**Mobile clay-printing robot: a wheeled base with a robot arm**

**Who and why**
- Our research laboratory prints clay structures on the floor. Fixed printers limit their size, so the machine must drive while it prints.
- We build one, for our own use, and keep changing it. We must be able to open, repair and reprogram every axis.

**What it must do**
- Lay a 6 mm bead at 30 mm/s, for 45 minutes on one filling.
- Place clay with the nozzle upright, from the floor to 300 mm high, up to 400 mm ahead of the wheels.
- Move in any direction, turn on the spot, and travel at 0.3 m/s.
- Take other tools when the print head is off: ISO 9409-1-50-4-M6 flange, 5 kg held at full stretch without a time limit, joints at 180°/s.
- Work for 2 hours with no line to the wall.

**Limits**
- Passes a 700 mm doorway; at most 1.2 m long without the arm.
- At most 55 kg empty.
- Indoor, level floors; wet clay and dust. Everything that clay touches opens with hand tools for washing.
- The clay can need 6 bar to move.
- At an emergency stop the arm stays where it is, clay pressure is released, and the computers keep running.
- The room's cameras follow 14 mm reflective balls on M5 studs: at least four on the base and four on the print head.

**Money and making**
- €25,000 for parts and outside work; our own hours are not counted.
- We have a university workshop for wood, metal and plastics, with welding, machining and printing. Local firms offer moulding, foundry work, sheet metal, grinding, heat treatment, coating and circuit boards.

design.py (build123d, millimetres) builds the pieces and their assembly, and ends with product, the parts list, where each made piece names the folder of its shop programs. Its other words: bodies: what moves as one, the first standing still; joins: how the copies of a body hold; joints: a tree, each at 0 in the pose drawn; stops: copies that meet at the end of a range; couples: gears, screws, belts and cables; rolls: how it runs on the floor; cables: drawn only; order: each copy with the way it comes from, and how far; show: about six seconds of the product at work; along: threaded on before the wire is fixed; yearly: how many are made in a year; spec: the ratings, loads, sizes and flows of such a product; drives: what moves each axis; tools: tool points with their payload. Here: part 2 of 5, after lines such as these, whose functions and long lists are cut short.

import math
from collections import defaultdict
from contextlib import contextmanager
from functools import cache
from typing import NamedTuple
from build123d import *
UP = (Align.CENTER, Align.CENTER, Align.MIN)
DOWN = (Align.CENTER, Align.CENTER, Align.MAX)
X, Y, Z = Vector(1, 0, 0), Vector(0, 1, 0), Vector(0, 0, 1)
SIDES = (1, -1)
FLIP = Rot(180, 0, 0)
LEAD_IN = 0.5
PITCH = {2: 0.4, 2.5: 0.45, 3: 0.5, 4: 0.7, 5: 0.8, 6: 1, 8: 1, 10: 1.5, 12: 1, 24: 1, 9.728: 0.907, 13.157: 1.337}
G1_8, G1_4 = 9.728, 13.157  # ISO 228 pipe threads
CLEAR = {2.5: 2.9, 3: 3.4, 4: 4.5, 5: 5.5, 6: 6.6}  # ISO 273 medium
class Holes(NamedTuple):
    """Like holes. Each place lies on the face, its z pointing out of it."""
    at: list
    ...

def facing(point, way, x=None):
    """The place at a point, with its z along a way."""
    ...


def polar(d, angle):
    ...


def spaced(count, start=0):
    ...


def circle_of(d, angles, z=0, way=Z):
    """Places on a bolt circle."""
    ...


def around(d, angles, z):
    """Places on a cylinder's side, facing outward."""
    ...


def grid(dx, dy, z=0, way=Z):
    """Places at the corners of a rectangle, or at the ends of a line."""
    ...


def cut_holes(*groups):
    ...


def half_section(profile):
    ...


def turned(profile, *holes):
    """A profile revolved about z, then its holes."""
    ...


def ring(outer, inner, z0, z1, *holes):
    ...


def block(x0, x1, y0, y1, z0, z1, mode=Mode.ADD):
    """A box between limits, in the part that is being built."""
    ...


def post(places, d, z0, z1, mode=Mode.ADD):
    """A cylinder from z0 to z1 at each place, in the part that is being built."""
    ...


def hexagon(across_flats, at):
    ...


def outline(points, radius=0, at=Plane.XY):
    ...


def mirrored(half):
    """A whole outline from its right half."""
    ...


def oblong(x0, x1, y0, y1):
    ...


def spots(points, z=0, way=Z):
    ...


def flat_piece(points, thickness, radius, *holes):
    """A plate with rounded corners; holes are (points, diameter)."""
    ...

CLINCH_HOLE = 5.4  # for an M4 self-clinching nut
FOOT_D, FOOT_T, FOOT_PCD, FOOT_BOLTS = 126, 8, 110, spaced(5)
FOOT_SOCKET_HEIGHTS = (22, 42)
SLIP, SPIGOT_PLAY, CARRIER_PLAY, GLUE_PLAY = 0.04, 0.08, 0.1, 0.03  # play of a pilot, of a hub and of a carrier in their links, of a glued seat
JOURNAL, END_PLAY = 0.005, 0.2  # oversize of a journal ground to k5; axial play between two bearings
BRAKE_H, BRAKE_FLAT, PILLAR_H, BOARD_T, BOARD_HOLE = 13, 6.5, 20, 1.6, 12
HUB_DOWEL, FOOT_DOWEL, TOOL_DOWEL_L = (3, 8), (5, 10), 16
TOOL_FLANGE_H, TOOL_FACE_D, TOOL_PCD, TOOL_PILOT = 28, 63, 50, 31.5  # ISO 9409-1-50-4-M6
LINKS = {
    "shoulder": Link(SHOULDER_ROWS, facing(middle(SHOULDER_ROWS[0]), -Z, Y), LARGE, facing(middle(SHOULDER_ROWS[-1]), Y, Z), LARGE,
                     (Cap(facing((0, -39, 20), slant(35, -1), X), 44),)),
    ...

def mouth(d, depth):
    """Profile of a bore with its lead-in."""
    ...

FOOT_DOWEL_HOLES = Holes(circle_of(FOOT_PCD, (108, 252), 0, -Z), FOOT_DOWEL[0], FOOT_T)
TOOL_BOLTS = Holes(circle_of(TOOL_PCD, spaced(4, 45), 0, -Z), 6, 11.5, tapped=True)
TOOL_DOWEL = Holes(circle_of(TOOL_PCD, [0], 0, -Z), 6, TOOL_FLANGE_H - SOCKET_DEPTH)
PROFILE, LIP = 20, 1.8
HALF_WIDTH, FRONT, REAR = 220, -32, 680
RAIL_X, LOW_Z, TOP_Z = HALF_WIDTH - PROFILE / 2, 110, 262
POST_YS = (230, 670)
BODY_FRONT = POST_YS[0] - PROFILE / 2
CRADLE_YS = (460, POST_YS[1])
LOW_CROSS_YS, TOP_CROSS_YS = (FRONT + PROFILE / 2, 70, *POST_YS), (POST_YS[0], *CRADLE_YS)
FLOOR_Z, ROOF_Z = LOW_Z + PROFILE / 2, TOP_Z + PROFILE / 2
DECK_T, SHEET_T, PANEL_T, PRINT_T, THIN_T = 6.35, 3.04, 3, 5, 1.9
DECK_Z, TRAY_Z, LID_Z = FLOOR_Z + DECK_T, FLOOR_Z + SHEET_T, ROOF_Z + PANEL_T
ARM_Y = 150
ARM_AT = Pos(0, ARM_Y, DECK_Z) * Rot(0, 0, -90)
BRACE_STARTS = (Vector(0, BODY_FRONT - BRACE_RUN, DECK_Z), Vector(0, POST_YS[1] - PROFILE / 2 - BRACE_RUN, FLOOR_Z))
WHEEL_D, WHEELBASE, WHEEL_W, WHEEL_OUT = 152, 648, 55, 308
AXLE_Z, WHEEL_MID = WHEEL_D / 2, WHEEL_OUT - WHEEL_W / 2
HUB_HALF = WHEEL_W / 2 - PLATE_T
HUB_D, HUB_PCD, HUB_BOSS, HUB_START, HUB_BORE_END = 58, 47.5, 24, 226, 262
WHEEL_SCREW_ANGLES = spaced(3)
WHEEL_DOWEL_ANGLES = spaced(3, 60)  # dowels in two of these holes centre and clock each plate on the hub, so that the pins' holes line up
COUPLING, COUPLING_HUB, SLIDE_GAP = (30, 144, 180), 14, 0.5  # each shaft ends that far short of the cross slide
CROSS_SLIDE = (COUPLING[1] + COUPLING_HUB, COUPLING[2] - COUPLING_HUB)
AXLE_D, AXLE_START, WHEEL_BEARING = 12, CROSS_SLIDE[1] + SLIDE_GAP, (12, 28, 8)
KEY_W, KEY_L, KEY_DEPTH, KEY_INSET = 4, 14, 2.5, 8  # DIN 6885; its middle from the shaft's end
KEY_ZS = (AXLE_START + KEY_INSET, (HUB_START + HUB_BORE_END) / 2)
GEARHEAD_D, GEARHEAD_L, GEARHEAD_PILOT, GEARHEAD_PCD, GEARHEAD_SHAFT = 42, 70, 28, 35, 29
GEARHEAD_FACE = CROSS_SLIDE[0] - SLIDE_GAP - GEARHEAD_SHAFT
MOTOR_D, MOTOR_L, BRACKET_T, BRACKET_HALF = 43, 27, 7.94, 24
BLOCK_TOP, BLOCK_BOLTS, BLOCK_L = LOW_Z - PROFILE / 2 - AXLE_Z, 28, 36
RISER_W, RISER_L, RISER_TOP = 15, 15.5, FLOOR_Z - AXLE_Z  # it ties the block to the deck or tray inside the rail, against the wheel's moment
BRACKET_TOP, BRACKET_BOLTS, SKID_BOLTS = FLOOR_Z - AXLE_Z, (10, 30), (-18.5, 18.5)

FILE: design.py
HUB_IN, HUB_OUT = WHEEL_MID - HUB_HALF, WHEEL_MID + HUB_HALF
WHEEL_HUB_PROFILE = [(AXLE_D, HUB_START), (HUB_BOSS, HUB_START, LEAD_IN), (HUB_BOSS, HUB_IN), (HUB_D, HUB_IN), (HUB_D, HUB_IN + 7), (30, HUB_IN + 7), (30, HUB_OUT - 7),
                     (HUB_D, HUB_OUT - 7), (HUB_D, HUB_OUT), (HUB_BOSS, HUB_OUT), (HUB_BOSS, WHEEL_OUT, LEAD_IN), (19, WHEEL_OUT), (19, HUB_BORE_END), (AXLE_D, HUB_BORE_END)]
HUB_FACES = ((HUB_OUT, Z), (HUB_IN, -Z))
WHEEL_HUB_HOLES = [Holes(circle_of(HUB_PCD, WHEEL_SCREW_ANGLES, *face), 4, 8.5, tapped=True) for face in HUB_FACES]
WHEEL_DOWEL_HOLES = Holes([at for face in HUB_FACES for at in circle_of(HUB_PCD, WHEEL_DOWEL_ANGLES, *face)], *HUB_DOWEL)
KEYWAY_TOP = AXLE_D / 2 + 1.8


def make_wheel_hub():
    with BuildPart() as hub:
        add(turned(WHEEL_HUB_PROFILE, *WHEEL_HUB_HOLES, WHEEL_DOWEL_HOLES))
        block(0, KEYWAY_TOP, -KEY_W / 2, KEY_W / 2, HUB_START, HUB_BORE_END, Mode.SUBTRACT)
    return hub.part


CIRCLIP_Z = HALF_WIDTH - BLOCK_L - END_PLAY
AXLE_END, AXLE_WASHER_T = HUB_BORE_END - 1, 3
AXLE_THREAD = Holes([Pos(0, 0, AXLE_END)], 5, 10, tapped=True)


def axle_profile(stock=0):
    """stock: what is left on the journal for grinding."""
    seat, journal = AXLE_D - SLIP / 2, AXLE_D + JOURNAL + stock
    return [(0, AXLE_START), (seat, AXLE_START, LEAD_IN), (seat, CIRCLIP_Z - 1.1), (11.5, CIRCLIP_Z - 1.1), (11.5, CIRCLIP_Z), (journal, CIRCLIP_Z),
            (journal, HALF_WIDTH), (15, HALF_WIDTH), (15, HUB_START), (seat, HUB_START), (seat, AXLE_END, LEAD_IN), (0, AXLE_END)]


def key_place(z):
    return facing((AXLE_D / 2 - KEY_DEPTH, 0, z), X, Z)


def make_key():
    with BuildPart() as key:
        with BuildSketch():
            SlotOverall(KEY_L, KEY_W)
        extrude(amount=KEY_W)
    return key.part


def make_axle():
    with BuildPart() as axle:
        add(turned(axle_profile(), AXLE_THREAD))
        add([key_place(z) * make_key() for z in KEY_ZS], mode=Mode.SUBTRACT)
    return axle.part


def make_circlip():
    with BuildPart() as clip:
        add(ring(15.7, 11.5, 0, 1))
        block(0, 9, -1, 1, 0, 1, Mode.SUBTRACT)
    return clip.part


COUPLING_SCREWS = Holes([at for z in (COUPLING[1] + 7, COUPLING[2] - 7) for at in around(COUPLING[0], [90], z)], 4, 9.5)


def make_coupling():
    # Its two hubs and the solid cross slide between them, which takes up the offset of gearhead and axle, are drawn as one
    d, start, end = COUPLING
    with BuildPart() as coupling:
        add(turned([(0, start), (d, start, LEAD_IN), (d, end, LEAD_IN), (0, end)], COUPLING_SCREWS))
        add([ring(d, d - 3, z - 0.25, z + 0.25) for z in CROSS_SLIDE], mode=Mode.SUBTRACT)
        for hub in ((start, CROSS_SLIDE[0]), (CROSS_SLIDE[1], end)):
            post([Pos()], AXLE_D, *hub, Mode.SUBTRACT)
            block(0, KEYWAY_TOP, -KEY_W / 2, KEY_W / 2, *hub, Mode.SUBTRACT)
    return coupling.part


BLOCK_HOLES = Holes([facing((s * BLOCK_BOLTS, BLOCK_TOP, BLOCK_L - PROFILE / 2), Y, X) for s in SIDES], CLEAR[5], PRINT_T)
RISER_THREAD = Holes([facing((0, RISER_TOP, RISER_W / 2), Y, X)], 6, 15, tapped=True)
BLOCK_LIP_D, BLOCK_SEAT_D = 24, WHEEL_BEARING[1] + GLUE_PLAY


def bearing_block_outline():
    with BuildSketch() as plan:
        Polygon(*mirrored([(19, -19), (19, BLOCK_TOP - PRINT_T), (35, BLOCK_TOP - PRINT_T), (35, BLOCK_TOP), (RISER_W / 2, BLOCK_TOP), (RISER_W / 2, RISER_TOP)]), align=None)
        levels = plan.vertices().group_by(Axis.Y)
        fillet([*levels[1], *levels[2].sort_by(Axis.X)[1:3]], 4.2)
        fillet(plan.vertices().group_by(Axis.Y)[0], 16)
    return plan.sketch


def make_bearing_block():
    with BuildPart() as housing:
        extrude(bearing_block_outline(), amount=BLOCK_L)
        block(-RISER_W, RISER_W, BLOCK_TOP, RISER_TOP, RISER_L, BLOCK_L, Mode.SUBTRACT)
        Hole(BLOCK_LIP_D / 2)
        add([end * turned(mouth(BLOCK_SEAT_D, WHEEL_BEARING[2])) for end in (Pos(0, 0, BLOCK_L), FLIP)], mode=Mode.SUBTRACT)
        cut_holes(BLOCK_HOLES, RISER_THREAD)
    return housing.part


GEARHEAD_BOLTS = [polar(GEARHEAD_PCD, a) for a in spaced(4, 45)]
BRACKET_THREADS = Holes([*(facing((x, BRACKET_TOP, BRACKET_T / 2), Y, X) for x in BRACKET_BOLTS),
                         *(facing((x, -BRACKET_HALF - 2, BRACKET_T / 2), -Y, X) for x in SKID_BOLTS)], 4, 8.5, tapped=True)
BRACKET_HOLES = Holes(spots(GEARHEAD_BOLTS, BRACKET_T), CLEAR[4], BRACKET_T)


def make_motor_bracket():
    half = BRACKET_HALF
    points = [(-half, -half - 2), (half, -half - 2), (half, 10), (38, half), (38, BRACKET_TOP), (2, BRACKET_TOP), (2, half - 1), (-half, half - 1)]
    with BuildPart() as bracket:
        add(flat_piece(points, BRACKET_T, 1.5, ([(0, 0)], GEARHEAD_PILOT + 0.3)))
        cut_holes(BRACKET_HOLES, BRACKET_THREADS)
    return bracket.part


BRACKET_X = GEARHEAD_FACE + BRACKET_T / 2
SKID_HOLES = [(s * BRACKET_X, y) for s in SIDES for y in SKID_BOLTS]


def make_skid_plate():
    return flat_piece(oblong(-BRACKET_X - 8, BRACKET_X + 8, -27, 27), SHEET_T, 4, (SKID_HOLES, CLEAR[4]))


GEARHEAD_THREADS = Holes(spots(GEARHEAD_BOLTS, GEARHEAD_FACE), 4, 9)


def make_gearhead():
    back, face = GEARHEAD_FACE - GEARHEAD_L, GEARHEAD_FACE
    return turned([(0, back), (GEARHEAD_D, back, 1), (GEARHEAD_D, face, 0.5), (GEARHEAD_PILOT, face), (GEARHEAD_PILOT, face + 2),
                   (AXLE_D + 0.1, face + 2), (AXLE_D + 0.1, face - 15), (0, face - 15)], GEARHEAD_THREADS)


def make_gearhead_shaft():
    with BuildPart() as shaft:
        post([Pos()], AXLE_D, GEARHEAD_FACE - 14.9, GEARHEAD_FACE + GEARHEAD_SHAFT)
        add(key_place(GEARHEAD_FACE + GEARHEAD_SHAFT - KEY_INSET) * make_key())
    return shaft.part


def make_wheel_motor():
    face = GEARHEAD_FACE - GEARHEAD_L
    return turned([(0, face - MOTOR_L), (MOTOR_D, face - MOTOR_L, 2), (MOTOR_D, face - 8), (30, face - 8), (30, face - 5), (MOTOR_D, face - 5), (MOTOR_D, face), (0, face)])


# ---------------------------------------------------------------- deck, tray, panels and what they carry
class Case(NamedTuple):
    """A bought box that is screwed on from below, and where its copies stand on the tray."""
    size: tuple
    at: tuple
    ports: int
    ribs: int = 0

    @property
    def sockets(self):
        """In a column on the front of a tall box, in pairs on top of a low one."""
        width, length, height = self.size
        if height > 100:
            return [facing((0, -length / 2 - CASE_FOOT, 36 + 16 * k), -Y, X) for k in range(self.ports)]
        return [Pos(24 * (k % 2 - 0.5), 22 * (k // 2 - (self.ports / 2 - 1) / 2), height + CASE_FOOT) for k in range(self.ports)]

    @property
    def feet(self):
        """Four under a tall box, two under a low one."""
        width, length, height = self.size
        return [(s * (width / 2 - 8), t * min(length / 2 - 12, 45)) for s in SIDES for t in SIDES if s == t or height > 100]

    @property
    def threads(self):
        return Holes(spots(self.feet, 0, -Z), 4, 7)


CASES = {"Arm control box": Case((68, 180, 145), ((150, 562),), 6, 14), "Computer": Case((37, 117, 112), ((-126, 545), (-171, 545)), 4),
         "Network switch": Case((64, 100, 26), ((-155, 385),), 6), "Router": Case((58, 58, 26), ((-80, 445),), 2), "Contactor": Case((44, 54, 56), ((5, 445),), 3),
         "Shunt regulator": Case((70, 44, 24), ((72, 433), (150, 433)), 2, 4), "Bus adapter": Case((44, 36, 18), ((-144, 456),), 2),
         "Converter 19 V": Case((56, 74, 26), ((95, 370),), 4, 7), "Converter 12 V and 5 V": Case((56, 74, 26), ((160, 370),), 6, 7)}
CASE_FOOT, BOARD_STAND = 3, 8
WHEEL_BOARD, WHEEL_BOARDS_AT = (76, 56), [(x, 290) for x in (-135, -45, 45, 135)]
POWER_BOARD, POWER_BOARD_AT = (130, 70), (-25, 368)
BATTERY, BATTERY_Y, PAD_T, BATTERY_STRAP_YS, BATTERY_STRAP_W = (150, 265, 105), 622, 6, (520, 645), 24
BATTERY_Z = TRAY_Z + THIN_T + PAD_T
BATTERY_STRAP_X, BATTERY_PLAY, BATTERY_LIP = BATTERY[0] / 2 + 14, 0.5, 45
BATTERY_HANDLE = (110, 35, 8)  # on its rear end: width, reach, bar
GATE_SCREWS = [(s * 50, BATTERY_Y + BATTERY[1] / 2 - 18) for s in SIDES]
BATTERY_BOLTS, BATTERY_SCREWS = [(s * 50, POST_YS[1]) for s in SIDES], [(s * 50, 510) for s in SIDES]
FAN, FAN_T, FAN_PITCH, FAN_X, FAN_Z, FAN_RING = 120, 25, 105, 84, 191, 118
FAN_HOLE, FAN_FLANGE = 4.3, 4  # a standard 120 mm fan, whose corners are open between its two flanges
CONVERTER, CONVERTER_X, CONVERTER_Z = (32, 74, 74), 181, 192
POINTER, POINTER_SCREWS, POINTER_MARKER = [(0, 22), (78, 76), (78, 84), (0, 84)], [(s * 58, 74) for s in SIDES], (0, 58)
DECK_BOLTS_ALONG = [(s * RAIL_X, y) for s in SIDES for y in (110, 170)]
DECK_BOLTS_ACROSS = [(s * x, y) for s in SIDES for x, y in ((170, LOW_CROSS_YS[0]), (95, LOW_CROSS_YS[1]), (14, POST_YS[0]))]
TRAY_BOLTS = [(s * RAIL_X, y) for s in SIDES for y in (260, 400, 600)]
MOTOR_CABLE_HOLES, GROMMET_HOLE = [(s * 90, 290) for s in SIDES], 18
HAND_HOLE = 76  # under the arm's foot, for a hand to reach the plugs of J1
TRIM_W, STRIP_W, STRIP_T, STRIP_NOTCH = 24, 50, 4, 10
LID_FRONT = BODY_FRONT + TRIM_W
STRIP_L = (REAR - LID_FRONT) / 2
STRIP_YS, STRIP_PITCH = (LID_FRONT + STRIP_L / 2, REAR - STRIP_L / 2), 180
SIDE_PANEL = (290, 405)
SCANNER_Y, SCANNER_Z, SCANNER_W, SCANNER_H, STOP_Y, CONSOLE_X = 452, 154, 50, 70, 590, 60
CRADLE_BOLT_X, COMPRESSOR_X, RECEIVER_X, STAND_BOLT_X, BED_BOLT_X = 71, 126, -126, 33, 24
LID_BOLTS = [(x + s * dx, y) for x, dx in ((0, CRADLE_BOLT_X), (COMPRESSOR_X, BED_BOLT_X), (RECEIVER_X, STAND_BOLT_X)) for s in SIDES for y in CRADLE_YS]


def moved(points, origins):
    return [(x + u, y + v) for u, v in origins for x, y in points]


def board_corners(size):
    """A long board has posts in the middle too."""
    return [(s * (size[0] / 2 - 4.5), t * (size[1] / 2 - 4.5)) for s in (SIDES if size[0] < 100 else (1, 0, -1)) for t in SIDES]


def bracket_screws(axle_y):
    return [(s * BRACKET_X, axle_y + (-y if axle_y else y)) for s in SIDES for y in BRACKET_BOLTS]


def riser_screws(axle_y, sides=SIDES):
    return [(s * (HALF_WIDTH - BLOCK_L + RISER_W / 2), axle_y) for s in sides]


BOARD_POSTS = moved(board_corners(WHEEL_BOARD), WHEEL_BOARDS_AT) + moved(board_corners(POWER_BOARD), [POWER_BOARD_AT])
STRAP_SCREWS = [(s * BATTERY_STRAP_X, y) for s in SIDES for y in BATTERY_STRAP_YS]
DECK_THREADS = (Holes([Pos(0, 0, DECK_T - DECK_Z) * ARM_AT * at for at in circle_of(FOOT_PCD, FOOT_BOLTS)], 5, DECK_T + 2, tapped=True),
                Holes(spots(POINTER_SCREWS, DECK_T), 4, DECK_T + 2, tapped=True))
DECK_DOWEL_HOLES = Holes([Pos(0, 0, DECK_T - DECK_Z) * ARM_AT * at * FLIP for at in FOOT_DOWEL_HOLES.at], FOOT_DOWEL[0], DECK_T)
TRAY_THREADS = Holes(spots(BOARD_POSTS, SHEET_T), 3, SHEET_T + 2, tapped=True)


def make_deck():
    inside, back = HALF_WIDTH - PROFILE - 1, BODY_FRONT + PROFILE
    half = [(125, FRONT + 10), (135, FRONT), (HALF_WIDTH, FRONT), (HALF_WIDTH, BODY_FRONT - 1), (inside, BODY_FRONT - 1), (inside, back), (0, back)]
    with BuildPart() as deck:
        add(flat_piece(mirrored(half[:-1]), DECK_T, 2, (DECK_BOLTS_ALONG + DECK_BOLTS_ACROSS, CLEAR[5]), (bracket_screws(0), CLEAR[4]), (riser_screws(0), CLEAR[6]),
                       ([(0, ARM_Y)], HAND_HOLE)))
        cut_holes(*DECK_THREADS, DECK_DOWEL_HOLES)
    return deck.part


def make_tray():
    inside, front, brace, back = HALF_WIDTH - PROFILE - 1, BODY_FRONT + PROFILE + 0.5, BRACE_STARTS[1].Y, REAR - PROFILE - 1
    half = [(HALF_WIDTH, front), (HALF_WIDTH, brace - 23), (inside, brace - 23), (inside, brace + 30), (HALF_WIDTH, brace + 30), (HALF_WIDTH, back), (inside, back), (inside, REAR)]
    feet = [p for case in CASES.values() for p in moved(case.feet, case.at)]
    with BuildPart() as tray:
        add(flat_piece(mirrored(half), SHEET_T, 2, (TRAY_BOLTS + BATTERY_BOLTS, CLEAR[5]), (bracket_screws(WHEELBASE) + feet, CLEAR[4]), (MOTOR_CABLE_HOLES, GROMMET_HOLE),
                       (STRAP_SCREWS + BATTERY_SCREWS, CLINCH_HOLE), (riser_screws(WHEELBASE), CLEAR[6])))
        cut_holes(TRAY_THREADS)
    return tray.part


def make_case(name):
    (width, length, height), case = CASES[name].size, CASES[name]
    with BuildPart() as box:
        block(-width / 2, width / 2, -length / 2, length / 2, CASE_FOOT, height)
        fillet(box.edges().filter_by(Axis.Z), 4)
        post(spots(case.feet), 12, 0, CASE_FOOT)
        with Locations(*case.sockets):
            Box(16, 13, CASE_FOOT, align=DOWN)
        if case.ribs:
            with GridLocations(width, (length - 16) / case.ribs, 2, case.ribs):
                Box(6, 4, height, align=UP, mode=Mode.SUBTRACT)
        cut_holes(case.threads)
    return box.part


def make_square_board(size):
    return flat_piece(oblong(-size[0] / 2, size[0] / 2, -size[1] / 2, size[1] / 2), BOARD_T, 0, (board_corners(size), 3.2))


def make_battery():
    with BuildPart() as pack:
        Box(*BATTERY, align=UP)
        fillet(pack.edges(), 4)
        width, reach, bar = BATTERY_HANDLE
        with BuildSketch(Plane.XY.offset(BATTERY[2] / 2)), Locations((0, BATTERY[1] / 2)):
            RectangleRounded(width, 2 * reach, bar)
            RectangleRounded(width - 2 * bar, 2 * (reach - bar), bar / 2, mode=Mode.SUBTRACT)
        extrude(amount=bar, both=True)
    return pack.part


def bent_strip(points, width, at):
    """Sheet of THIN_T along a centre line of square bends, with an inner radius of one thickness."""
    with BuildPart() as strip:
        with BuildSketch(at):
            with BuildLine():
                FilletPolyline(*points, radius=1.5 * THIN_T)
            trace(line_width=THIN_T)
        extrude(amount=width / 2, both=True)
    return strip.part


# The battery slides in from the rear, through two hoops up to the tray's lip; a gate on two screws shuts it in.
HOOP_X, LIP_X = (size / 2 + BATTERY_PLAY + THIN_T / 2 for size in BATTERY[:2])
BATTERY_STRAP_DROP, BATTERY_TRAY_W = BATTERY_Z + BATTERY[2] + BATTERY_PLAY - TRAY_Z, BATTERY[0] - 2
BATTERY_STRAP_LINE = mirrored([(BATTERY_STRAP_X + 7, THIN_T / 2 - BATTERY_STRAP_DROP), (HOOP_X, THIN_T / 2 - BATTERY_STRAP_DROP), (HOOP_X, THIN_T / 2)])
BATTERY_TRAY = (2 - BATTERY[1] / 2, [([(BATTERY_Y - y, x) for x, y in points], d) for points, d in ((BATTERY_BOLTS, CLEAR[5]), (BATTERY_SCREWS, CLEAR[4]), (GATE_SCREWS, CLINCH_HOLE))])
BATTERY_GATE = (BATTERY[1] / 2 - 32, [([(y - BATTERY_Y, x) for x, y in GATE_SCREWS], CLEAR[4])])


def lipped_sheet(start, holes):
    """A floor from start along x, turned up at the battery's end; holes are (points, diameter)."""
    with BuildPart() as sheet:
        add(bent_strip([(start, THIN_T / 2), (LIP_X, THIN_T / 2), (LIP_X, BATTERY_LIP)], BATTERY_TRAY_W, Plane.XZ))
        cut_holes(*(Holes(spots(points, THIN_T), d, THIN_T) for points, d in holes))
    return sheet.part


def make_battery_tray():
    return lipped_sheet(*BATTERY_TRAY)


def make_battery_gate():
    return lipped_sheet(*BATTERY_GATE)


def make_battery_strap():
    with BuildPart() as strap:
        add(bent_strip(BATTERY_STRAP_LINE, BATTERY_STRAP_W, Plane.XZ))
        cut_holes(Holes(grid(2 * BATTERY_STRAP_X, 0, THIN_T - BATTERY_STRAP_DROP), CLEAR[4] + 0.5, THIN_T))
    return strap.part


def make_battery_pad():
    x, y = BATTERY[0] / 2 - 3, BATTERY[1] / 2 - 4
    return flat_piece(oblong(-x, x, -y, y), PAD_T, 4, (moved(BATTERY_BOLTS + BATTERY_SCREWS + GATE_SCREWS, [(0, -BATTERY_Y)]), 12))


FAN_CENTRES = [(s * FAN_X, FAN_Z) for s in SIDES]
FAN_SCREWS = [(s * FAN_PITCH / 2, t * FAN_PITCH / 2) for s in SIDES for t in SIDES]
FAN_PANEL_POSTS, FAN_PANEL_TOP = [(s * RAIL_X, z) for s in SIDES for z in (140, 215)], [(s * FAN_X, TOP_Z) for s in SIDES]
CONVERTER_SCREWS = [(0, s * 25) for s in SIDES]
CONVERTERS_AT = [(s * CONVERTER_X, CONVERTER_Z) for s in SIDES]
LEAD_HOLES = [(s * 154, z) for s in SIDES for z in (162, 176, 190, 204)]
HEAD_CABLE_HOLE, HEAD_CABLE_D, LEAD_HOLE_D, LEAD_D, LEAD_LOOP = (154, 236), 5, 8, 4.5, 15


def make_fan_panel():
    inside = HALF_WIDTH - PROFILE - 1
    half = [(HALF_WIDTH, DECK_Z + 0.5), (HALF_WIDTH, 230), (inside, 230), (inside, ROOF_Z)]
    return flat_piece(mirrored(half), PANEL_T, 1.5, (FAN_CENTRES, FAN_RING + 1), (moved(FAN_SCREWS, FAN_CENTRES) + moved(CONVERTER_SCREWS, CONVERTERS_AT), CLEAR[4]),
                      (FAN_PANEL_POSTS + FAN_PANEL_TOP, CLEAR[5]), ([(0, DECK_Z + z) for z in FOOT_SOCKET_HEIGHTS], 16.5), (LEAD_HOLES, LEAD_HOLE_D), ([HEAD_CABLE_HOLE], 12.3))


def make_fan_frame():
    with BuildPart() as frame:
        with BuildSketch():
            RectangleRounded(FAN, FAN, 7)
            Circle(FAN_RING / 2 - 3, mode=Mode.SUBTRACT)
            with Locations(*FAN_SCREWS):
                Circle(FAN_HOLE / 2, mode=Mode.SUBTRACT)
        extrude(amount=-FAN_T)
        add(ring(2 * FAN, FAN_RING, FAN_FLANGE - FAN_T, -FAN_FLANGE), mode=Mode.SUBTRACT)
        with Locations((0, 0, -FAN_T)), PolarLocations(0, 2, 45, 180):
            Box(FAN_RING, 5, 3, align=UP)
        post([Pos()], 42, -FAN_T, 3 - FAN_T)
        post([Pos()], 8, -FAN_T, -6)
    return frame.part


def make_fan_ring():
    return ring(FAN_RING, FAN_RING - 10, 0, PANEL_T + 1)


def make_fan_rotor():
    with BuildPart() as rotor:
        post([Pos()], 42, 4 - FAN_T, -1)
        with Locations((0, 0, -11)), PolarLocations(35.5, 9):
            Box(33, 26, 1.2, rotation=(38, 0, 0))
        post([Pos()], 8.1, 4 - FAN_T, -5.9, Mode.SUBTRACT)
    return rotor.part


CONVERTER_THREADS = Holes(spots(CONVERTER_SCREWS, 0, -Z), 4, 8)


def make_converter():
    with BuildPart() as case:
        Box(*CONVERTER, align=UP)
        with GridLocations(CONVERTER[0], 12, 2, 5):
            Box(8, 5, CONVERTER[2], align=UP, mode=Mode.SUBTRACT)
        cut_holes(CONVERTER_THREADS)
    return case.part


# Each edge of a side panel has five holes: the outer two for the frame's screws, the middle one for a screw with a nut.
SIDE_PANEL_ROWS = [[(y, LOW_Z + k * (TOP_Z - LOW_Z) / 4) for y in (SIDE_PANEL[0] + 11, SIDE_PANEL[1] - 11)] for k in range(5)]
SIDE_PANEL_BOLTS = SIDE_PANEL_ROWS[0] + SIDE_PANEL_ROWS[-1]
TRIM_BOLTS = [(s * 150, POST_YS[0]) for s in SIDES]
STRIP_BOLTS = [(s * RAIL_X, y + t * STRIP_PITCH / 2) for s in SIDES for y in STRIP_YS for t in SIDES]


def make_side_panel():
    return flat_piece(oblong(*SIDE_PANEL, LOW_Z - 10, TOP_Z + 8), PANEL_T, 2, *((row, CLEAR[5]) for row in SIDE_PANEL_ROWS))


HATCH_END = 430  # seam between the hatch over the boards and the lid under the clay supply


def make_hatch():
    return flat_piece(oblong(-HALF_WIDTH, HALF_WIDTH, BODY_FRONT - PANEL_T, HATCH_END - 0.5), PANEL_T, 2, ([p for p in STRIP_BOLTS if p[1] < HATCH_END] + TRIM_BOLTS, 6))


def make_lid():
    box = CASES["Arm control box"]
    with BuildPart() as lid:
        add(flat_piece(oblong(-HALF_WIDTH, HALF_WIDTH, HATCH_END, REAR), PANEL_T, 2, ([p for p in STRIP_BOLTS if p[1] > HATCH_END] + LID_BOLTS, 6)))
        with BuildSketch(), Locations((box.at[0][0], sum(CRADLE_YS) / 2)):
            RectangleRounded(box.size[0] + 4, box.size[1] + 8, 4)  # the control box lifts out here, under the compressor's bed
        extrude(amount=PANEL_T, mode=Mode.SUBTRACT)
    return lid.part


def make_front_trim():
    return flat_piece(oblong(-RAIL_X + 10, RAIL_X - 10, BODY_FRONT - PANEL_T, LID_FRONT - 0.5), STRIP_T, 2, (TRIM_BOLTS, CLEAR[5]))


def make_edge_strip():
    edge, inner = PROFILE / 2 + 0.3, PROFILE / 2 - STRIP_W
    with BuildPart() as strip:
        extrude(outline([(inner, 0), (edge, 0), (edge, -4.4), (edge + 3, -4.4), (edge + 3, STRIP_T - 1), (edge + 2, STRIP_T), (inner, STRIP_T)], at=Plane.XZ), amount=STRIP_L / 2 - 0.25, both=True)
        for s in SIDES:
            block(-PROFILE / 2, PROFILE, s * (STRIP_L / 2 - STRIP_NOTCH), s * STRIP_L / 2, -PROFILE, STRIP_T, Mode.SUBTRACT)
        cut_holes(Holes(grid(0, STRIP_PITCH, STRIP_T), CLEAR[5], STRIP_T))
    return strip.part


CENTRE_STRIP_W, CENTRE_STRIP_ENDS = 30, (POST_YS[0] + PROFILE / 2, CRADLE_YS[0] - PROFILE / 2)


def make_centre_strip():
    """It carries the middle of the hatch, between two cross rails."""
    half, side, top = (CENTRE_STRIP_ENDS[1] - CENTRE_STRIP_ENDS[0]) / 2, CENTRE_STRIP_W / 2, PROFILE / 2
    with BuildPart() as strip:
        block(-side, side, -half, half, -7, top)
        block(-side, side, PRINT_T - half, half - PRINT_T, -top, 0, Mode.SUBTRACT)
        block(3 - side, side - 3, PRINT_T - half, half - PRINT_T, -top, top - 3, Mode.SUBTRACT)
        cut_holes(Holes([facing((0, s * half, 0), Y * s) for s in SIDES], CLEAR[5], PRINT_T))
    return strip.part


def make_pointer_plate():
    with BuildPart() as plate:
        add(flat_piece(mirrored(POINTER[:-1]), PRINT_T + 1, 2, (POINTER_SCREWS, CLEAR[4]), ([POINTER_MARKER], 6)))
        for s in SIDES:
            extrude(outline([(s * 9, 37), (s * 48, 64), (s * 48, 78), (s * 9, 78)][::s], 2, Plane.XY.offset(3)), amount=4, mode=Mode.SUBTRACT)
    return plate.part


SCANNER_SCREWS = [(s * 18, -s * 18) for s in SIDES]
SCANNER_THREADS = Holes(spots(SCANNER_SCREWS, 0, -Z), 3, 6)
SCANNER_RISE, SCANNER_BOLT_Y, SCANNER_WALL = SCANNER_Z - LOW_Z, 15, 7


def make_scanner_bracket():
    half, under = SCANNER_W / 2, SCANNER_RISE - SCANNER_WALL
    with BuildPart() as bracket:
        extrude(outline([(0, -9), (SCANNER_WALL, -9), (SCANNER_WALL, under - 6), (SCANNER_WALL + 6, under),
                         (half, under), (half, SCANNER_RISE), (-half, SCANNER_RISE), (-half, under), (0, under)], at=Plane.XZ),
                amount=half, both=True)
        cut_holes(Holes([facing((SCANNER_WALL, s * SCANNER_BOLT_Y, 0), X) for s in SIDES], CLEAR[5], SCANNER_WALL), Holes(spots(SCANNER_SCREWS, SCANNER_RISE), CLEAR[3], SCANNER_WALL))
    return bracket.part


def make_scanner():
    with BuildPart() as scanner:
        Box(SCANNER_W, SCANNER_W, 40, align=UP)
        fillet(scanner.edges().filter_by(Axis.Z), 3)
        revolve(half_section([(0, 40), (46, 40), (46, 45), (43, 45), (39, 64), (41, 64), (41, SCANNER_H, 1.5), (0, SCANNER_H)]), Axis.Z)
        cut_holes(SCANNER_THREADS)
    return scanner.part


STOP_AT, STOP_BOLT_Y = (27, 0, -7), 28


def make_stop_bracket():
    x, _, z = STOP_AT
    with BuildPart() as bracket:
        extrude(outline([(0, -36), (12, -36), (2 * x - 6, -18), (2 * x - 6, 18), (12, 36), (0, 36)], at=Plane.XY.offset(z)), amount=-PRINT_T)
        block(0, PRINT_T, -36, 36, z, 8)
        for s in SIDES:
            extrude(outline([(PRINT_T, z), (x + 10, z), (PRINT_T, 8)], at=Plane.XZ.offset(s * 19)), amount=PRINT_T / 2, both=True)
        cut_holes(Holes([Pos(STOP_AT)], 22.4, PRINT_T), Holes([facing((PRINT_T, s * STOP_BOLT_Y, 0), X) for s in SIDES], CLEAR[5], PRINT_T))  # IEC 60947 22 mm cut-out
    return bracket.part


def make_stop_button():
    return turned([(0, -14), (22, -14), (22, 0), (29, 0), (29, 8), (21, 10), (21, 24), (40, 26), (40, 33), (30, 38), (0, 39)])


def make_stop_contacts():
    with BuildPart() as contacts:
        block(-15, 15, -19, 19, -PRINT_T - 30, -PRINT_T)
        post([Pos()], 22, -15, 0, Mode.SUBTRACT)
    return contacts.part


CONSOLE_HALF, CONSOLE_SLOPE, CONSOLE_CORNER = 90, 33, 15
CONSOLE_FACE = Pos(0, 32, 4) * Rot(-CONSOLE_SLOPE, 0, 0)
SWITCH_AT, START_AT, METER_AT = (CONSOLE_FACE * Pos(x, 0, 0) for x in (46, 13.5, -32))
SWITCH_BODY, START_BODY, METER_BODY = (30, 22), (16, 16), (56, 27)


def make_console():
    with BuildPart() as console:
        for half, back, depth, mode in ((CONSOLE_HALF - 16, 0, 0, Mode.ADD), (CONSOLE_HALF - 19, PRINT_T, -2, Mode.SUBTRACT)):
            with BuildPart(mode=mode) as shell:
                block(-half, half, back, 60 + depth, -19, 22 + depth)
                chamfer(shell.edges().filter_by(Axis.Z).group_by(Axis.Y)[-1], CONSOLE_CORNER)
                split(bisect_by=Plane(CONSOLE_FACE).offset(depth), keep=Keep.BOTTOM)
        block(-CONSOLE_HALF, CONSOLE_HALF, 0, PRINT_T, -10, 10)
        for at, (width, length) in ((SWITCH_AT, SWITCH_BODY), (START_AT, START_BODY), (METER_AT, METER_BODY)):
            with Locations(at):
                Box(width + 0.3, length + 0.3, 6, mode=Mode.SUBTRACT)
        cut_holes(Holes([facing((s * (CONSOLE_HALF - 8), PRINT_T, 0), Y) for s in SIDES], CLEAR[5], PRINT_T))
    return console.part


def make_panel_unit(width, length, height):
    """A snap-in switch or meter for a 2 mm panel."""
    with BuildPart() as unit:
        Box(width, length, 13, align=DOWN)
        Box(width + 4, length + 4, 2, align=UP)
        Box(width - 4, length - 4, height, align=UP)
        extrude(outline(mirrored([(width / 2, -8), (width / 2 + 0.6, -2.1)]), at=Plane.XZ), amount=4, both=True)
    return unit.part


MARKER_POST = 50


def make_marker():
    with BuildPart() as marker:
        post([Pos()], 5, -5, 0)
        post([Pos()], 9, 0, 4)
        with Locations((0, 0, 9)):
            Sphere(7)
    return marker.part


# ---------------------------------------------------------------- clay cylinder and air supply
CYLINDER_D, CYLINDER_WALL, CYLINDER_L, CYLINDER_Y, CYLINDER_Z = 101.6, 2.1, 438, 394, 340
CYLINDER_BORE = CYLINDER_D - 2 * CYLINDER_WALL
CYLINDER_AT = facing((0, CYLINDER_Y, CYLINDER_Z), Y, X)
END_CAP_D, END_CAP_T, END_SPIGOT, END_BAND, END_SCREW_Z, END_SCREW_ANGLES = 110, 10, 24, 16, 8, spaced(6)
CORD, GLAND_D, GLAND_W, END_GLAND_Z = 3, CYLINDER_BORE - 5.1, 4, 16  # the rings are squeezed by 15%
# Each mouth is wider than the rings until past the screw holes, where a cone leads them into the bore
MOUTH_D, MOUTH_L, MOUTH_ANGLE = GLAND_D + 2 * CORD + 0.3, 12, 15
MOUTH_END = MOUTH_L + (MOUTH_D - CYLINDER_BORE) / 2 / math.tan(math.radians(MOUTH_ANGLE))
PISTON_L, PISTON_GLANDS, PISTON_AT = 24, (3, 17), 200
END_RECESS_D = 76
CRADLE_HALF, CRADLE_HORN, CLAMP_X, CLAMP_GAP = 64, 22, 57.5, 0.5  # the screws close the gap, which stretches the band by 1%
RECEIVER_D, RECEIVER_Z, STAND_HALF, STAND_TOP = 50, 322, 42, 372
MOUNT_H, MOUNTS, COMPRESSOR_Y = 10, [(s * 22, t * 45) for s in SIDES for t in SIDES], 555
COMPRESSOR_PORT = facing((0, -32, 78), Y, X)
MANIFOLD, MANIFOLD_Y = (22.2, 76, 22.2), 462  # 7/8 inch square bar


def gland(d, z):
    return [(d, z), (GLAND_D, z), (GLAND_D, z + GLAND_W), (d, z + GLAND_W)]


def end_screw_holes(d, *zs):
    return Holes([at for z in zs for at in around(d, END_SCREW_ANGLES, z)], CLEAR[5], 6)


CYLINDER_HOLES = end_screw_holes(CYLINDER_D, END_SCREW_Z, CYLINDER_L - END_SCREW_Z)
CYLINDER_MOUTH = [(CYLINDER_D, 0), (MOUTH_D, 0), (MOUTH_D, MOUTH_L), (CYLINDER_BORE, MOUTH_END)]
END_CAP_PROFILE = [(G1_4, -END_CAP_T), (END_CAP_D, -END_CAP_T, 2), (END_CAP_D, 0), (MOUTH_D - 0.3, 0), (MOUTH_D - 0.3, MOUTH_L), (CYLINDER_BORE - 0.3, MOUTH_L),
                   *gland(CYLINDER_BORE - 0.3, END_GLAND_Z), (CYLINDER_BORE - 0.3, END_SPIGOT, 1), (END_RECESS_D, END_SPIGOT), (END_RECESS_D, 0), (G1_4, 0)]
END_CAP_THREADS = Holes(around(MOUTH_D, END_SCREW_ANGLES, END_SCREW_Z), 5, 7.4, tapped=True)
END_BAND_PROFILE = [(CYLINDER_D + 0.3, 0), (END_CAP_D, 0), (END_CAP_D, END_BAND, 1), (CYLINDER_D + 0.3, END_BAND)]
PISTON_D = CYLINDER_BORE - 0.5
PISTON_PROFILE = [(0, 0), (PISTON_D, 0, 1), *(p for z in PISTON_GLANDS for p in gland(PISTON_D, z)), (PISTON_D, PISTON_L, 1), (0, PISTON_L)]
PISTON_PULL = Holes([Pos(0, 0, PISTON_L)], 10, 12, tapped=True)  # on the air side, for the rod that draws the piston out


def make_cylinder():
    return turned([*CYLINDER_MOUTH, *((d, CYLINDER_L - z) for d, z in reversed(CYLINDER_MOUTH))], CYLINDER_HOLES)


def make_end_cap():
    return turned(END_CAP_PROFILE, END_CAP_THREADS)


def make_end_band():
    return turned(END_BAND_PROFILE, end_screw_holes(END_CAP_D, END_SCREW_Z))


def make_piston():
    return turned(PISTON_PROFILE, PISTON_PULL)


def make_cradle():
    base = LID_Z - CYLINDER_Z
    with BuildPart() as cradle:
        with BuildSketch():
            Polygon(*mirrored([(CRADLE_BOLT_X + 9, base), (CRADLE_BOLT_X + 9, base + 8), (CRADLE_HALF - 8, base + 8), (CRADLE_HALF, -10), (CRADLE_HALF, CRADLE_HORN)]), align=None)
            Circle(CYLINDER_D / 2, mode=Mode.SUBTRACT)
            Rectangle(CYLINDER_D, CYLINDER_D, align=(Align.CENTER, Align.MIN), mode=Mode.SUBTRACT)
        extrude(amount=PROFILE / 2, both=True)
        cut_holes(Holes([facing((s * CRADLE_BOLT_X, base + 8, 0), Y) for s in SIDES], CLEAR[5], 8), Holes([facing((s * CLAMP_X, CRADLE_HORN, 0), Y) for s in SIDES], 5, 9))
    return cradle.part

def make_cylinder_clamp():
    foot = CRADLE_HORN + CLAMP_GAP
    with BuildPart() as clamp:
        with BuildSketch():
            Circle(CYLINDER_D / 2 + 2.4)
            Polygon(*oblong(-CRADLE_HALF, CRADLE_HALF, foot, foot + PRINT_T), align=None)
            Circle(CYLINDER_D / 2, mode=Mode.SUBTRACT)
            Polygon(*oblong(-CRADLE_HALF, CRADLE_HALF, -CRADLE_HALF, foot), align=None, mode=Mode.SUBTRACT)
        extrude(amount=7, both=True)
        cut_holes(Holes([facing((s * CLAMP_X, foot + PRINT_T, 0), Y) for s in SIDES], CLEAR[4], PRINT_T))
    return clamp.part


BED_Y, BED_HALF, BED_T = sum(CRADLE_YS) / 2, (CRADLE_YS[1] - CRADLE_YS[0]) / 2, 8


def make_compressor_bed():
    with BuildPart() as bed:
        extrude(outline(oblong(-41, 41, -BED_HALF - 30, BED_HALF + 10), 4), amount=20)
        extrude(outline(oblong(-33, 33, -BED_HALF - 10, BED_HALF + 7), 3, Plane.XY.offset(BED_T)), amount=20, mode=Mode.SUBTRACT)
        cut_holes(Holes(grid(2 * BED_BOLT_X, 2 * BED_HALF, BED_T), CLEAR[5], BED_T), Holes(spots(moved(MOUNTS, [(0, COMPRESSOR_Y - BED_Y)]), BED_T), 5, BED_T))
    return bed.part


def make_rubber_mount():
    return turned([(0, -6), (4, -6), (4, 0), (15, 0), (15, MOUNT_H), (4, MOUNT_H), (4, MOUNT_H - 6), (0, MOUNT_H - 6)])


def make_compressor():
    axis = facing((0, 0, 30), Y, X)
    with BuildPart() as pump:
        add(flat_piece(oblong(-29, 29, -52, 52), 3, 5, (MOUNTS, CLEAR[4])))
        block(-14, 14, -70, 40, 1, 14)
        post([axis], 52, -30, 38)
        post([axis * at for at in circle_of(52, range(195, 360, 30))], 3, -26, 38, Mode.SUBTRACT)
        post([axis], 34, -30, 56)
        block(-17, 17, -72, -28, 5, 50)
        post([Pos(0, -50)], 26, 50, 70)
        for z in range(53, 68, 4):
            post([Pos(0, -50)], 35, z, z + 2)
        block(-17, 17, -68, -32, 69, 87)
        with Locations((0, -50, 87)), GridLocations(6, 0, 5, 1):
            Box(2.5, 36, 5, mode=Mode.SUBTRACT)
        post([COMPRESSOR_PORT], G1_8, -8, 0, Mode.SUBTRACT)
    return pump.part


def make_air_tee(length, branch=None):
    """An in-line G1/8 body, male at z = 0 and female at its far end, with a turned branch along y."""
    with BuildPart() as tee:
        extrude(hexagon(16, Pos()), amount=length)
        post([Pos()], G1_8, -6, 0)
        if branch:
            add(facing((0, 0, length / 2), Y, X) * turned(branch))
        post([Pos()], G1_8, length - 8, length, Mode.SUBTRACT)
        post([Pos()], 5, -6, length, Mode.SUBTRACT)
    return tee.part


NIPPLE_L = 52  # it sets the switch and the relief valve beyond the compressor's motor, so that they can be turned in
SWITCH_TEE, RELIEF_TEE, DUMP_L, DUMP_H, REGULATOR_L, REGULATOR_H = 64, 44, 30, 44, 46, 22


def make_dump_valve():
    with BuildPart() as valve:
        add(make_air_tee(DUMP_L))
        block(-11, 11, 7, DUMP_H, 2, DUMP_L - 2)
        post([facing((-11, 13, DUMP_L / 2), -X)], 9, 0, 10)  # silencer on the exhaust
    return valve.part


def make_pressure_switch():
    return make_air_tee(SWITCH_TEE, [(0, 0), (13, 0), (13, 10), (22, 10), (22, 21, 2), (0, 21)])


def make_relief_valve():
    return make_air_tee(RELIEF_TEE, [(0, 0), (13, 0), (13, 24), (6, 26), (6, 32), (11, 32), (11, 36), (0, 36)])


def make_regulator():
    with BuildPart() as valve:
        block(-18, 18, -10, REGULATOR_H, 0, REGULATOR_L)
        fillet(valve.edges().filter_by(Axis.X), 4)
        knob = facing((-18, 8, REGULATOR_L / 2), -X)
        add(knob * turned([(0, 0), (28, 0), (24, 16), (24, 20), (30, 20), (30, 42, 3), (0, 42)]))
        post([knob * at for at in circle_of(31, spaced(12, 15))], 4, 23, 42, Mode.SUBTRACT)
        post([Pos()], G1_8, -6, 0)
        post([Pos(0, 0, REGULATOR_L), REGULATOR_PORT], G1_8, -8, 0, Mode.SUBTRACT)
        post([Pos()], 5, -6, REGULATOR_L, Mode.SUBTRACT)
        post([REGULATOR_PORT], 3, -REGULATOR_H, 0, Mode.SUBTRACT)
    return valve.part


REGULATOR_PORT = facing((0, REGULATOR_H, REGULATOR_L / 2), Y, X)


def make_gauge():
    return turned([(0, -6), (G1_8, -6), (G1_8, 0), (14, 0), (14, 14), (41, 14, 3), (41, 34), (0, 34)])


def make_gauge_bezel():
    return turned([(0, 34), (41, 34), (41, 31), (43, 31), (43, 38, 1), (0, 38)])


def make_bonded_seal():
    # Its steel ring and the rubber lip inside it are drawn as one
    return ring(*BONDED_SEAL[:2], 0, BONDED_SEAL[2])


def make_fitting(thread, stud, across_flats, length, hose):
    with BuildPart() as fitting:
        post([Pos()], thread, -stud, 0)
        extrude(hexagon(across_flats, Pos()), amount=length - 5)
        post([Pos()], across_flats - 1, 0, length)
        post([Pos()], hose, 4, length, Mode.SUBTRACT)
        Hole(min(hose, thread - 1.5) / 2 - 1)
    return fitting.part


VENT_L = 36


def make_vent_valve():
    with BuildPart() as valve:
        post([Pos()], G1_4, -6, 0)
        extrude(hexagon(18, Pos()), amount=VENT_L)
        block(-3, 3, -17, 0, 14, 20)
        block(-4, 4, -20, -15, 10, 34)
        post([Pos()], G1_8, VENT_L - 8, VENT_L, Mode.SUBTRACT)
        post([Pos()], 6, -6, VENT_L, Mode.SUBTRACT)
    return valve.part


STAND_SCREW_X = 18


def make_receiver_stand():
    base, top = LID_Z - RECEIVER_Z, STAND_TOP - RECEIVER_Z
    with BuildPart() as stand:
        with BuildSketch():
            Polygon(*oblong(-STAND_HALF, STAND_HALF, base, top), align=None)
            Circle(RECEIVER_D / 2 - 3, mode=Mode.SUBTRACT)
        extrude(amount=PROFILE / 2, both=True)
        bolts = [facing((s * STAND_BOLT_X, top, 0), Y) for s in SIDES]
        cut_holes(Holes([Pos(0, 0, PROFILE / 2)], RECEIVER_D + 0.3, PROFILE - 4), Holes(bolts, CLEAR[5], top - base), Holes(bolts, 10.5, top - base - BED_T),
                  Holes([facing((s * STAND_SCREW_X, top, 0), Y) for s in SIDES], 3.1, 13))
    return stand.part


RECEIVER_HALF = BED_HALF + PROFILE / 2 + 6


def make_receiver():
    half = [(G1_8, RECEIVER_HALF), (20, RECEIVER_HALF), (RECEIVER_D - 8, RECEIVER_HALF - 6), (RECEIVER_D - 8, RECEIVER_HALF - 10), (RECEIVER_D, RECEIVER_HALF - 10)]
    inside = [(RECEIVER_D - 5, RECEIVER_HALF - 14), (G1_8, RECEIVER_HALF - 9)]
    return turned([*inside, *half, *((d, -z) for d, z in reversed(inside + half))])


SHELF_SCREWS = [(s * STAND_SCREW_X, y) for s in SIDES for y in CRADLE_YS]
MANIFOLD_SCREWS = [(0, 18), (0, MANIFOLD[1] - 18)]
MANIFOLD_AXIS = 13
MANIFOLD_PORTS = Holes([facing((0, 0, MANIFOLD_AXIS), -Y, X), facing((0, MANIFOLD[1], MANIFOLD_AXIS), Y, -X), Pos(0, MANIFOLD[1] / 2, MANIFOLD[2])], G1_8, 8, tapped=True)
MANIFOLD_WAYS = Holes(MANIFOLD_PORTS.at[:2], 5, MANIFOLD[1] / 2)
MANIFOLD_THREADS = Holes(spots(MANIFOLD_SCREWS, 0, -Z), 4, 6.5, tapped=True)


def make_regulator_shelf():
    return flat_piece(oblong(-36, 36, CRADLE_YS[0] - 12, CRADLE_YS[1] + 10), PRINT_T, 4, (SHELF_SCREWS + moved(MANIFOLD_SCREWS, [(0, MANIFOLD_Y + 8)]), CLEAR[4]))


def make_manifold():
    with BuildPart() as manifold:
        block(-MANIFOLD[0] / 2, MANIFOLD[0] / 2, 0, MANIFOLD[1], 0, MANIFOLD[2])
        cut_holes(MANIFOLD_PORTS, MANIFOLD_WAYS, MANIFOLD_THREADS)
    return manifold.part


# ---------------------------------------------------------------- extruder; z = 0 is the tool flange's face, the nozzle points to -z
HEAD_T, HEAD_PILOT_H, HEAD_COUNTERBORE = 10, 2.5, 6.2
CAGE_HALF, CAGE_EAR, CAGE_BOLTS = 29, 42, [(s * 36, t * 21) for s in SIDES for t in SIDES]
STEPPER_W, STEPPER_L, STEPPER_Z, STEPPER_BOLTS = 42.3, 40, -51, [(s * 15.5, t * 15.5) for s in SIDES for t in SIDES]  # NEMA 17
BARREL_TOP, BARREL_END, BARREL_D, BARREL_FLANGE, BARREL_PCD = -101, -150, 42, 56, 49
BARREL_NECK, BARREL_FLARE, BARREL_FLATS, BARREL_SCREW_ANGLES = BARREL_TOP - 4, 11, 39, spaced(4)
INLET_Z, INLET_ANGLE, INLET_FACE = -119, 135, 17  # midway between two screws, on a flat as wide as its bonded seal: ISO 1179-1 port G1/4
BONDED_SEAL, HOSE_STUD, HOSE_FITTING_L = (20.57, 13.74, 2.03), 10, 20  # G1/4
AUGER_BEARING, AUGER_SEAL, SHAFT_FLAT, AUGER_FLAT_L = (5, 16, 5), (8, 16, 5), 2, 11
CARTRIDGE_D, CARTRIDGE_COLLAR, CARTRIDGE_PILOT, CARTRIDGE_RING, CARTRIDGE_GLAND = 24, 27, 20, (20, 2), (20.8, -109.2, -106.6)
LANTERN_D, LANTERN_BORE, LANTERN_WAIST, LANTERN_L, DRAIN_D, DRAIN_ANGLES = 15.9, 12.5, 14.5, 4, 2, (45, 225)
FEED_D, CHAMBER_D, LINER_D, LINER_TOP, LINER_END = 15.5, 14, 18, -127.5, -148
AUGER_D, AUGER_CORE, AUGER_LEAD, AUGER_GROOVE = 13.6, 8.4, 6, 4
AUGER_TOP, AUGER_SHOULDER, AUGER_FLIGHT, AUGER_END = -78, -101.5, -114, LINER_END + 1
NOZZLE_BORE, NOZZLE_D, NOZZLE_COLLAR, NOZZLE_FLATS, NOZZLE_TIP = 6, 8.5, 17, 15, -176
NOZZLE_THREAD, NOZZLE_THREAD_L, OUTLET_THREAD_L = 24, 7.5, 9
DRIVER_AT, DRIVER_BOX = (-66, -26), (40, 44, 58)
DRIVER_SOCKET = facing((DRIVER_AT[0] - DRIVER_BOX[0] / 2, DRIVER_AT[1], -35), -X)
MAST_R, MAST_T, MAST_HALF, MAST_H, MAST_BOLTS = 41, 10, 31, 150, [(57, -13), (57, 13)]
STAR_SCREWS, STAR_MARKERS = [polar(2 * MAST_R + MAST_T, a) for a in (-22, 22)], [(52, -34), (58, 54), (112, 32)]
HEAD_OUTLINE = [(64, -22), (64, 22), (40, 38), (-40, 38), (-90, -6), (-90, -50), (-44, -50), (-30, -38), (40, -38)]
DRIVER_SCREWS = moved([polar(LINKS["wrist"].caps[1].opening + 9, a) for a in (90, 270)], [DRIVER_AT])
HEAD_BOLTS = [Pos(0, 0, -HEAD_T) * at for at in TOOL_BOLTS.at]
HEAD_HOLES = (Holes(HEAD_BOLTS, CLEAR[6], HEAD_T), Holes([Pos(0, 0, -HEAD_T) * at for at in TOOL_DOWEL.at], 6.1, HEAD_T),
              Holes(spots(DRIVER_SCREWS, -HEAD_T, -Z), CLEAR[3], HEAD_T), Holes(spots(CAGE_BOLTS + MAST_BOLTS, -HEAD_T, -Z), 4, HEAD_T + 1.5, tapped=True))
MAST_POSTS = [facing((54, s * 24, 7), Y * s) for s in SIDES]


def make_head_plate():
    with BuildPart() as plate:
        extrude(outline(HEAD_OUTLINE, 8), amount=-HEAD_T)
        revolve(half_section([(0, 0), (TOOL_PILOT - SLIP, 0), (TOOL_PILOT - SLIP, HEAD_PILOT_H), (0, HEAD_PILOT_H)]), Axis.Z)
        cut_holes(*HEAD_HOLES, Holes(HEAD_BOLTS, 11, HEAD_COUNTERBORE))
    return plate.part


def make_motor_cage():
    half, shelf, floor = CAGE_HALF, STEPPER_Z - PRINT_T, BARREL_TOP + 7
    with BuildPart() as cage:
        extrude(outline(oblong(-half, half, -half, half), 4, Plane.XY.offset(BARREL_TOP)), amount=-HEAD_T - BARREL_TOP)
        extrude(outline(oblong(-CAGE_EAR, CAGE_EAR, -half, half), 4, Plane.XY.offset(-HEAD_T)), amount=-PRINT_T)
        block(-22, 22, -22, 22, STEPPER_Z, 0, Mode.SUBTRACT)
        block(-half, half, -20, 20, floor, shelf, Mode.SUBTRACT)
        block(-14, 14, -half, half, floor, shelf, Mode.SUBTRACT)
        block(-half, half, -14, 14, STEPPER_Z, STEPPER_Z + 30, Mode.SUBTRACT)
        post([Pos()], 22.4, shelf, STEPPER_Z, Mode.SUBTRACT)
        post([Pos()], CARTRIDGE_PILOT + 0.3, BARREL_TOP, floor, Mode.SUBTRACT)  # its rim takes the auger's thrust from the cartridge
        post(spots(STEPPER_BOLTS), CLEAR[3], shelf, STEPPER_Z, Mode.SUBTRACT)
        post(spots(STEPPER_BOLTS), 6.2, BARREL_TOP, floor, Mode.SUBTRACT)
        cut_holes(Holes(spots(CAGE_BOLTS, -HEAD_T), CLEAR[4], PRINT_T), Holes(circle_of(BARREL_PCD, BARREL_SCREW_ANGLES, BARREL_TOP, -Z), 4, 5.5))
    return cage.part


STEPPER_THREADS = Holes(spots(STEPPER_BOLTS, STEPPER_Z, -Z), 3, 4.5)


def make_stepper():
    with BuildPart() as motor:
        with BuildSketch(Plane.XY.offset(STEPPER_Z)) as plan:
            Rectangle(STEPPER_W, STEPPER_W)
            chamfer(plan.vertices(), 4.5)
        extrude(amount=STEPPER_L)
        post([Pos(0, 0, STEPPER_Z)], 22, -2, 0)
        post([Pos(0, 0, STEPPER_Z)], 5.1, -2, 20, Mode.SUBTRACT)
        cut_holes(STEPPER_THREADS)
    return motor.part


def make_stepper_shaft():
    with BuildPart() as shaft:
        post([Pos(0, 0, STEPPER_Z)], 5, -24, 19.9)
        block(SHAFT_FLAT, 3, -3, 3, STEPPER_Z - 24, STEPPER_Z - 9, Mode.SUBTRACT)
    return shaft.part


AUGER_COUPLING_SCREWS = Holes([at for z in (AUGER_TOP + 9, AUGER_TOP - 6) for at in around(19, [0], z)], 4, 8)


def make_auger_coupling():
    return ring(19, AUGER_BEARING[0], AUGER_TOP - 11, AUGER_TOP + 14, AUGER_COUPLING_SCREWS)


AUGER_SHANK = AUGER_BEARING[0] - GLUE_PLAY


def auger_profile(stock=0):
    """stock: what is left on the shank and under the seal's lip, to be ground after hardening."""
    land, shank = AUGER_SEAL[0] + stock, AUGER_SHANK + stock
    return [(0, AUGER_END), (AUGER_D, AUGER_END), (AUGER_D, AUGER_FLIGHT), (land, AUGER_FLIGHT), (land, AUGER_SHOULDER, LEAD_IN + stock / 2),
            (shank, AUGER_SHOULDER), (shank, AUGER_TOP, LEAD_IN + stock / 2), (0, AUGER_TOP)]


def make_auger():
    start = AUGER_END - AUGER_LEAD
    with BuildPart() as groove:
        with BuildLine() as path:
            Helix(AUGER_LEAD, AUGER_LEAD, AUGER_D / 2, center=(0, 0, start))
        sweep(outline(oblong(AUGER_CORE / 2, AUGER_D / 2 + 1, start, start + AUGER_GROOVE), at=Plane.XZ), path.line, is_frenet=True)
    with BuildPart() as auger:
        add(Rot(0, 0, 90) * turned(auger_profile()))
        for turn in range(math.ceil((AUGER_FLIGHT - start) / AUGER_LEAD)):
            add(Pos(0, 0, turn * AUGER_LEAD) * groove.part, mode=Mode.SUBTRACT)
        block(SHAFT_FLAT, 3, -3, 3, AUGER_TOP - AUGER_FLAT_L, AUGER_TOP, Mode.SUBTRACT)
    return auger.part


# The auger's two bearings and its seal sit in a cartridge. For washing, the barrel comes off on four screws and the auger on one set screw.
# What passes the seal runs out through the lantern ring, the cartridge and the barrel's flange before it can reach the bearings
SEAL_TOP, DRAIN_Z = AUGER_SHOULDER - LANTERN_L, AUGER_SHOULDER - LANTERN_L / 2
SEAL_FLOOR, CARTRIDGE_LIP = SEAL_TOP - AUGER_SEAL[2], AUGER_SHOULDER + 2 * AUGER_BEARING[2]
LANTERN_DRAINS = Holes(around(LANTERN_D, DRAIN_ANGLES, DRAIN_Z), DRAIN_D, 3)
CARTRIDGE_DRAINS = Holes(around(CARTRIDGE_D, DRAIN_ANGLES, DRAIN_Z), DRAIN_D, 5)
BARREL_DRAINS = Holes(around(BARREL_FLANGE, DRAIN_ANGLES, (BARREL_TOP + BARREL_NECK) / 2), DRAIN_D, 15)


def lantern_profile():
    low, high = SEAL_TOP + 0.9, AUGER_SHOULDER - 0.9
    return [(LANTERN_BORE, SEAL_TOP), (LANTERN_D, SEAL_TOP), (LANTERN_D, low), (LANTERN_WAIST, low), (LANTERN_WAIST, high), (LANTERN_D, high),
            (LANTERN_D, AUGER_SHOULDER), (LANTERN_BORE, AUGER_SHOULDER)]


def make_lantern_ring():
    return turned(lantern_profile(), LANTERN_DRAINS)


def cartridge_profile():
    (groove, low, high), outside, collar, seat, top = CARTRIDGE_GLAND, CARTRIDGE_D - SLIP, CARTRIDGE_COLLAR - SLIP, AUGER_BEARING[1], CARTRIDGE_LIP + 1.5
    return [(seat, SEAL_FLOOR, LEAD_IN), (outside, SEAL_FLOOR, 0.3), (outside, low), (groove, low), (groove, high), (outside, high),
            (outside, BARREL_TOP - 1), (collar, BARREL_TOP - 1), (collar, BARREL_TOP),
            (CARTRIDGE_PILOT, BARREL_TOP), (CARTRIDGE_PILOT, top, LEAD_IN), (seat - 4, top), (seat - 4, CARTRIDGE_LIP), (seat, CARTRIDGE_LIP)]


def make_auger_cartridge():
    return turned(cartridge_profile(), CARTRIDGE_DRAINS)


def barrel_profile(outlet=NOZZLE_THREAD):
    """outlet: the diameter of the nozzle's thread, or of its bore before tapping."""
    core, thread_end = NOZZLE_THREAD - PITCH[NOZZLE_THREAD], BARREL_END + OUTLET_THREAD_L
    return [(outlet, BARREL_END), (BARREL_D, BARREL_END, 2), (BARREL_D, BARREL_NECK - BARREL_FLARE), (BARREL_FLANGE - 2, BARREL_NECK), (BARREL_FLANGE, BARREL_NECK),
            (BARREL_FLANGE, BARREL_TOP), (CARTRIDGE_COLLAR, BARREL_TOP, 0.3), (CARTRIDGE_COLLAR, DRAIN_Z - 1.2), (CARTRIDGE_D, DRAIN_Z - 3.7), (CARTRIDGE_D, SEAL_FLOOR),
            (FEED_D, SEAL_FLOOR), (FEED_D, LINER_TOP), (LINER_D, LINER_TOP), (LINER_D, thread_end + 2, LEAD_IN), (core, thread_end + 2),
            *[(core, thread_end), (outlet, thread_end)] * (outlet > core)]


BARREL_HOLES = Holes(circle_of(BARREL_PCD, BARREL_SCREW_ANGLES, BARREL_TOP), CLEAR[3], BARREL_TOP - BARREL_NECK)
BARREL_INLET = Holes(around(2 * INLET_FACE, [INLET_ANGLE], INLET_Z), G1_4, 9.5, tapped=True)
BARREL_FACES = [*((angle, BARREL_FLATS / 2) for angle in BARREL_SCREW_ANGLES), (INLET_ANGLE, INLET_FACE)]
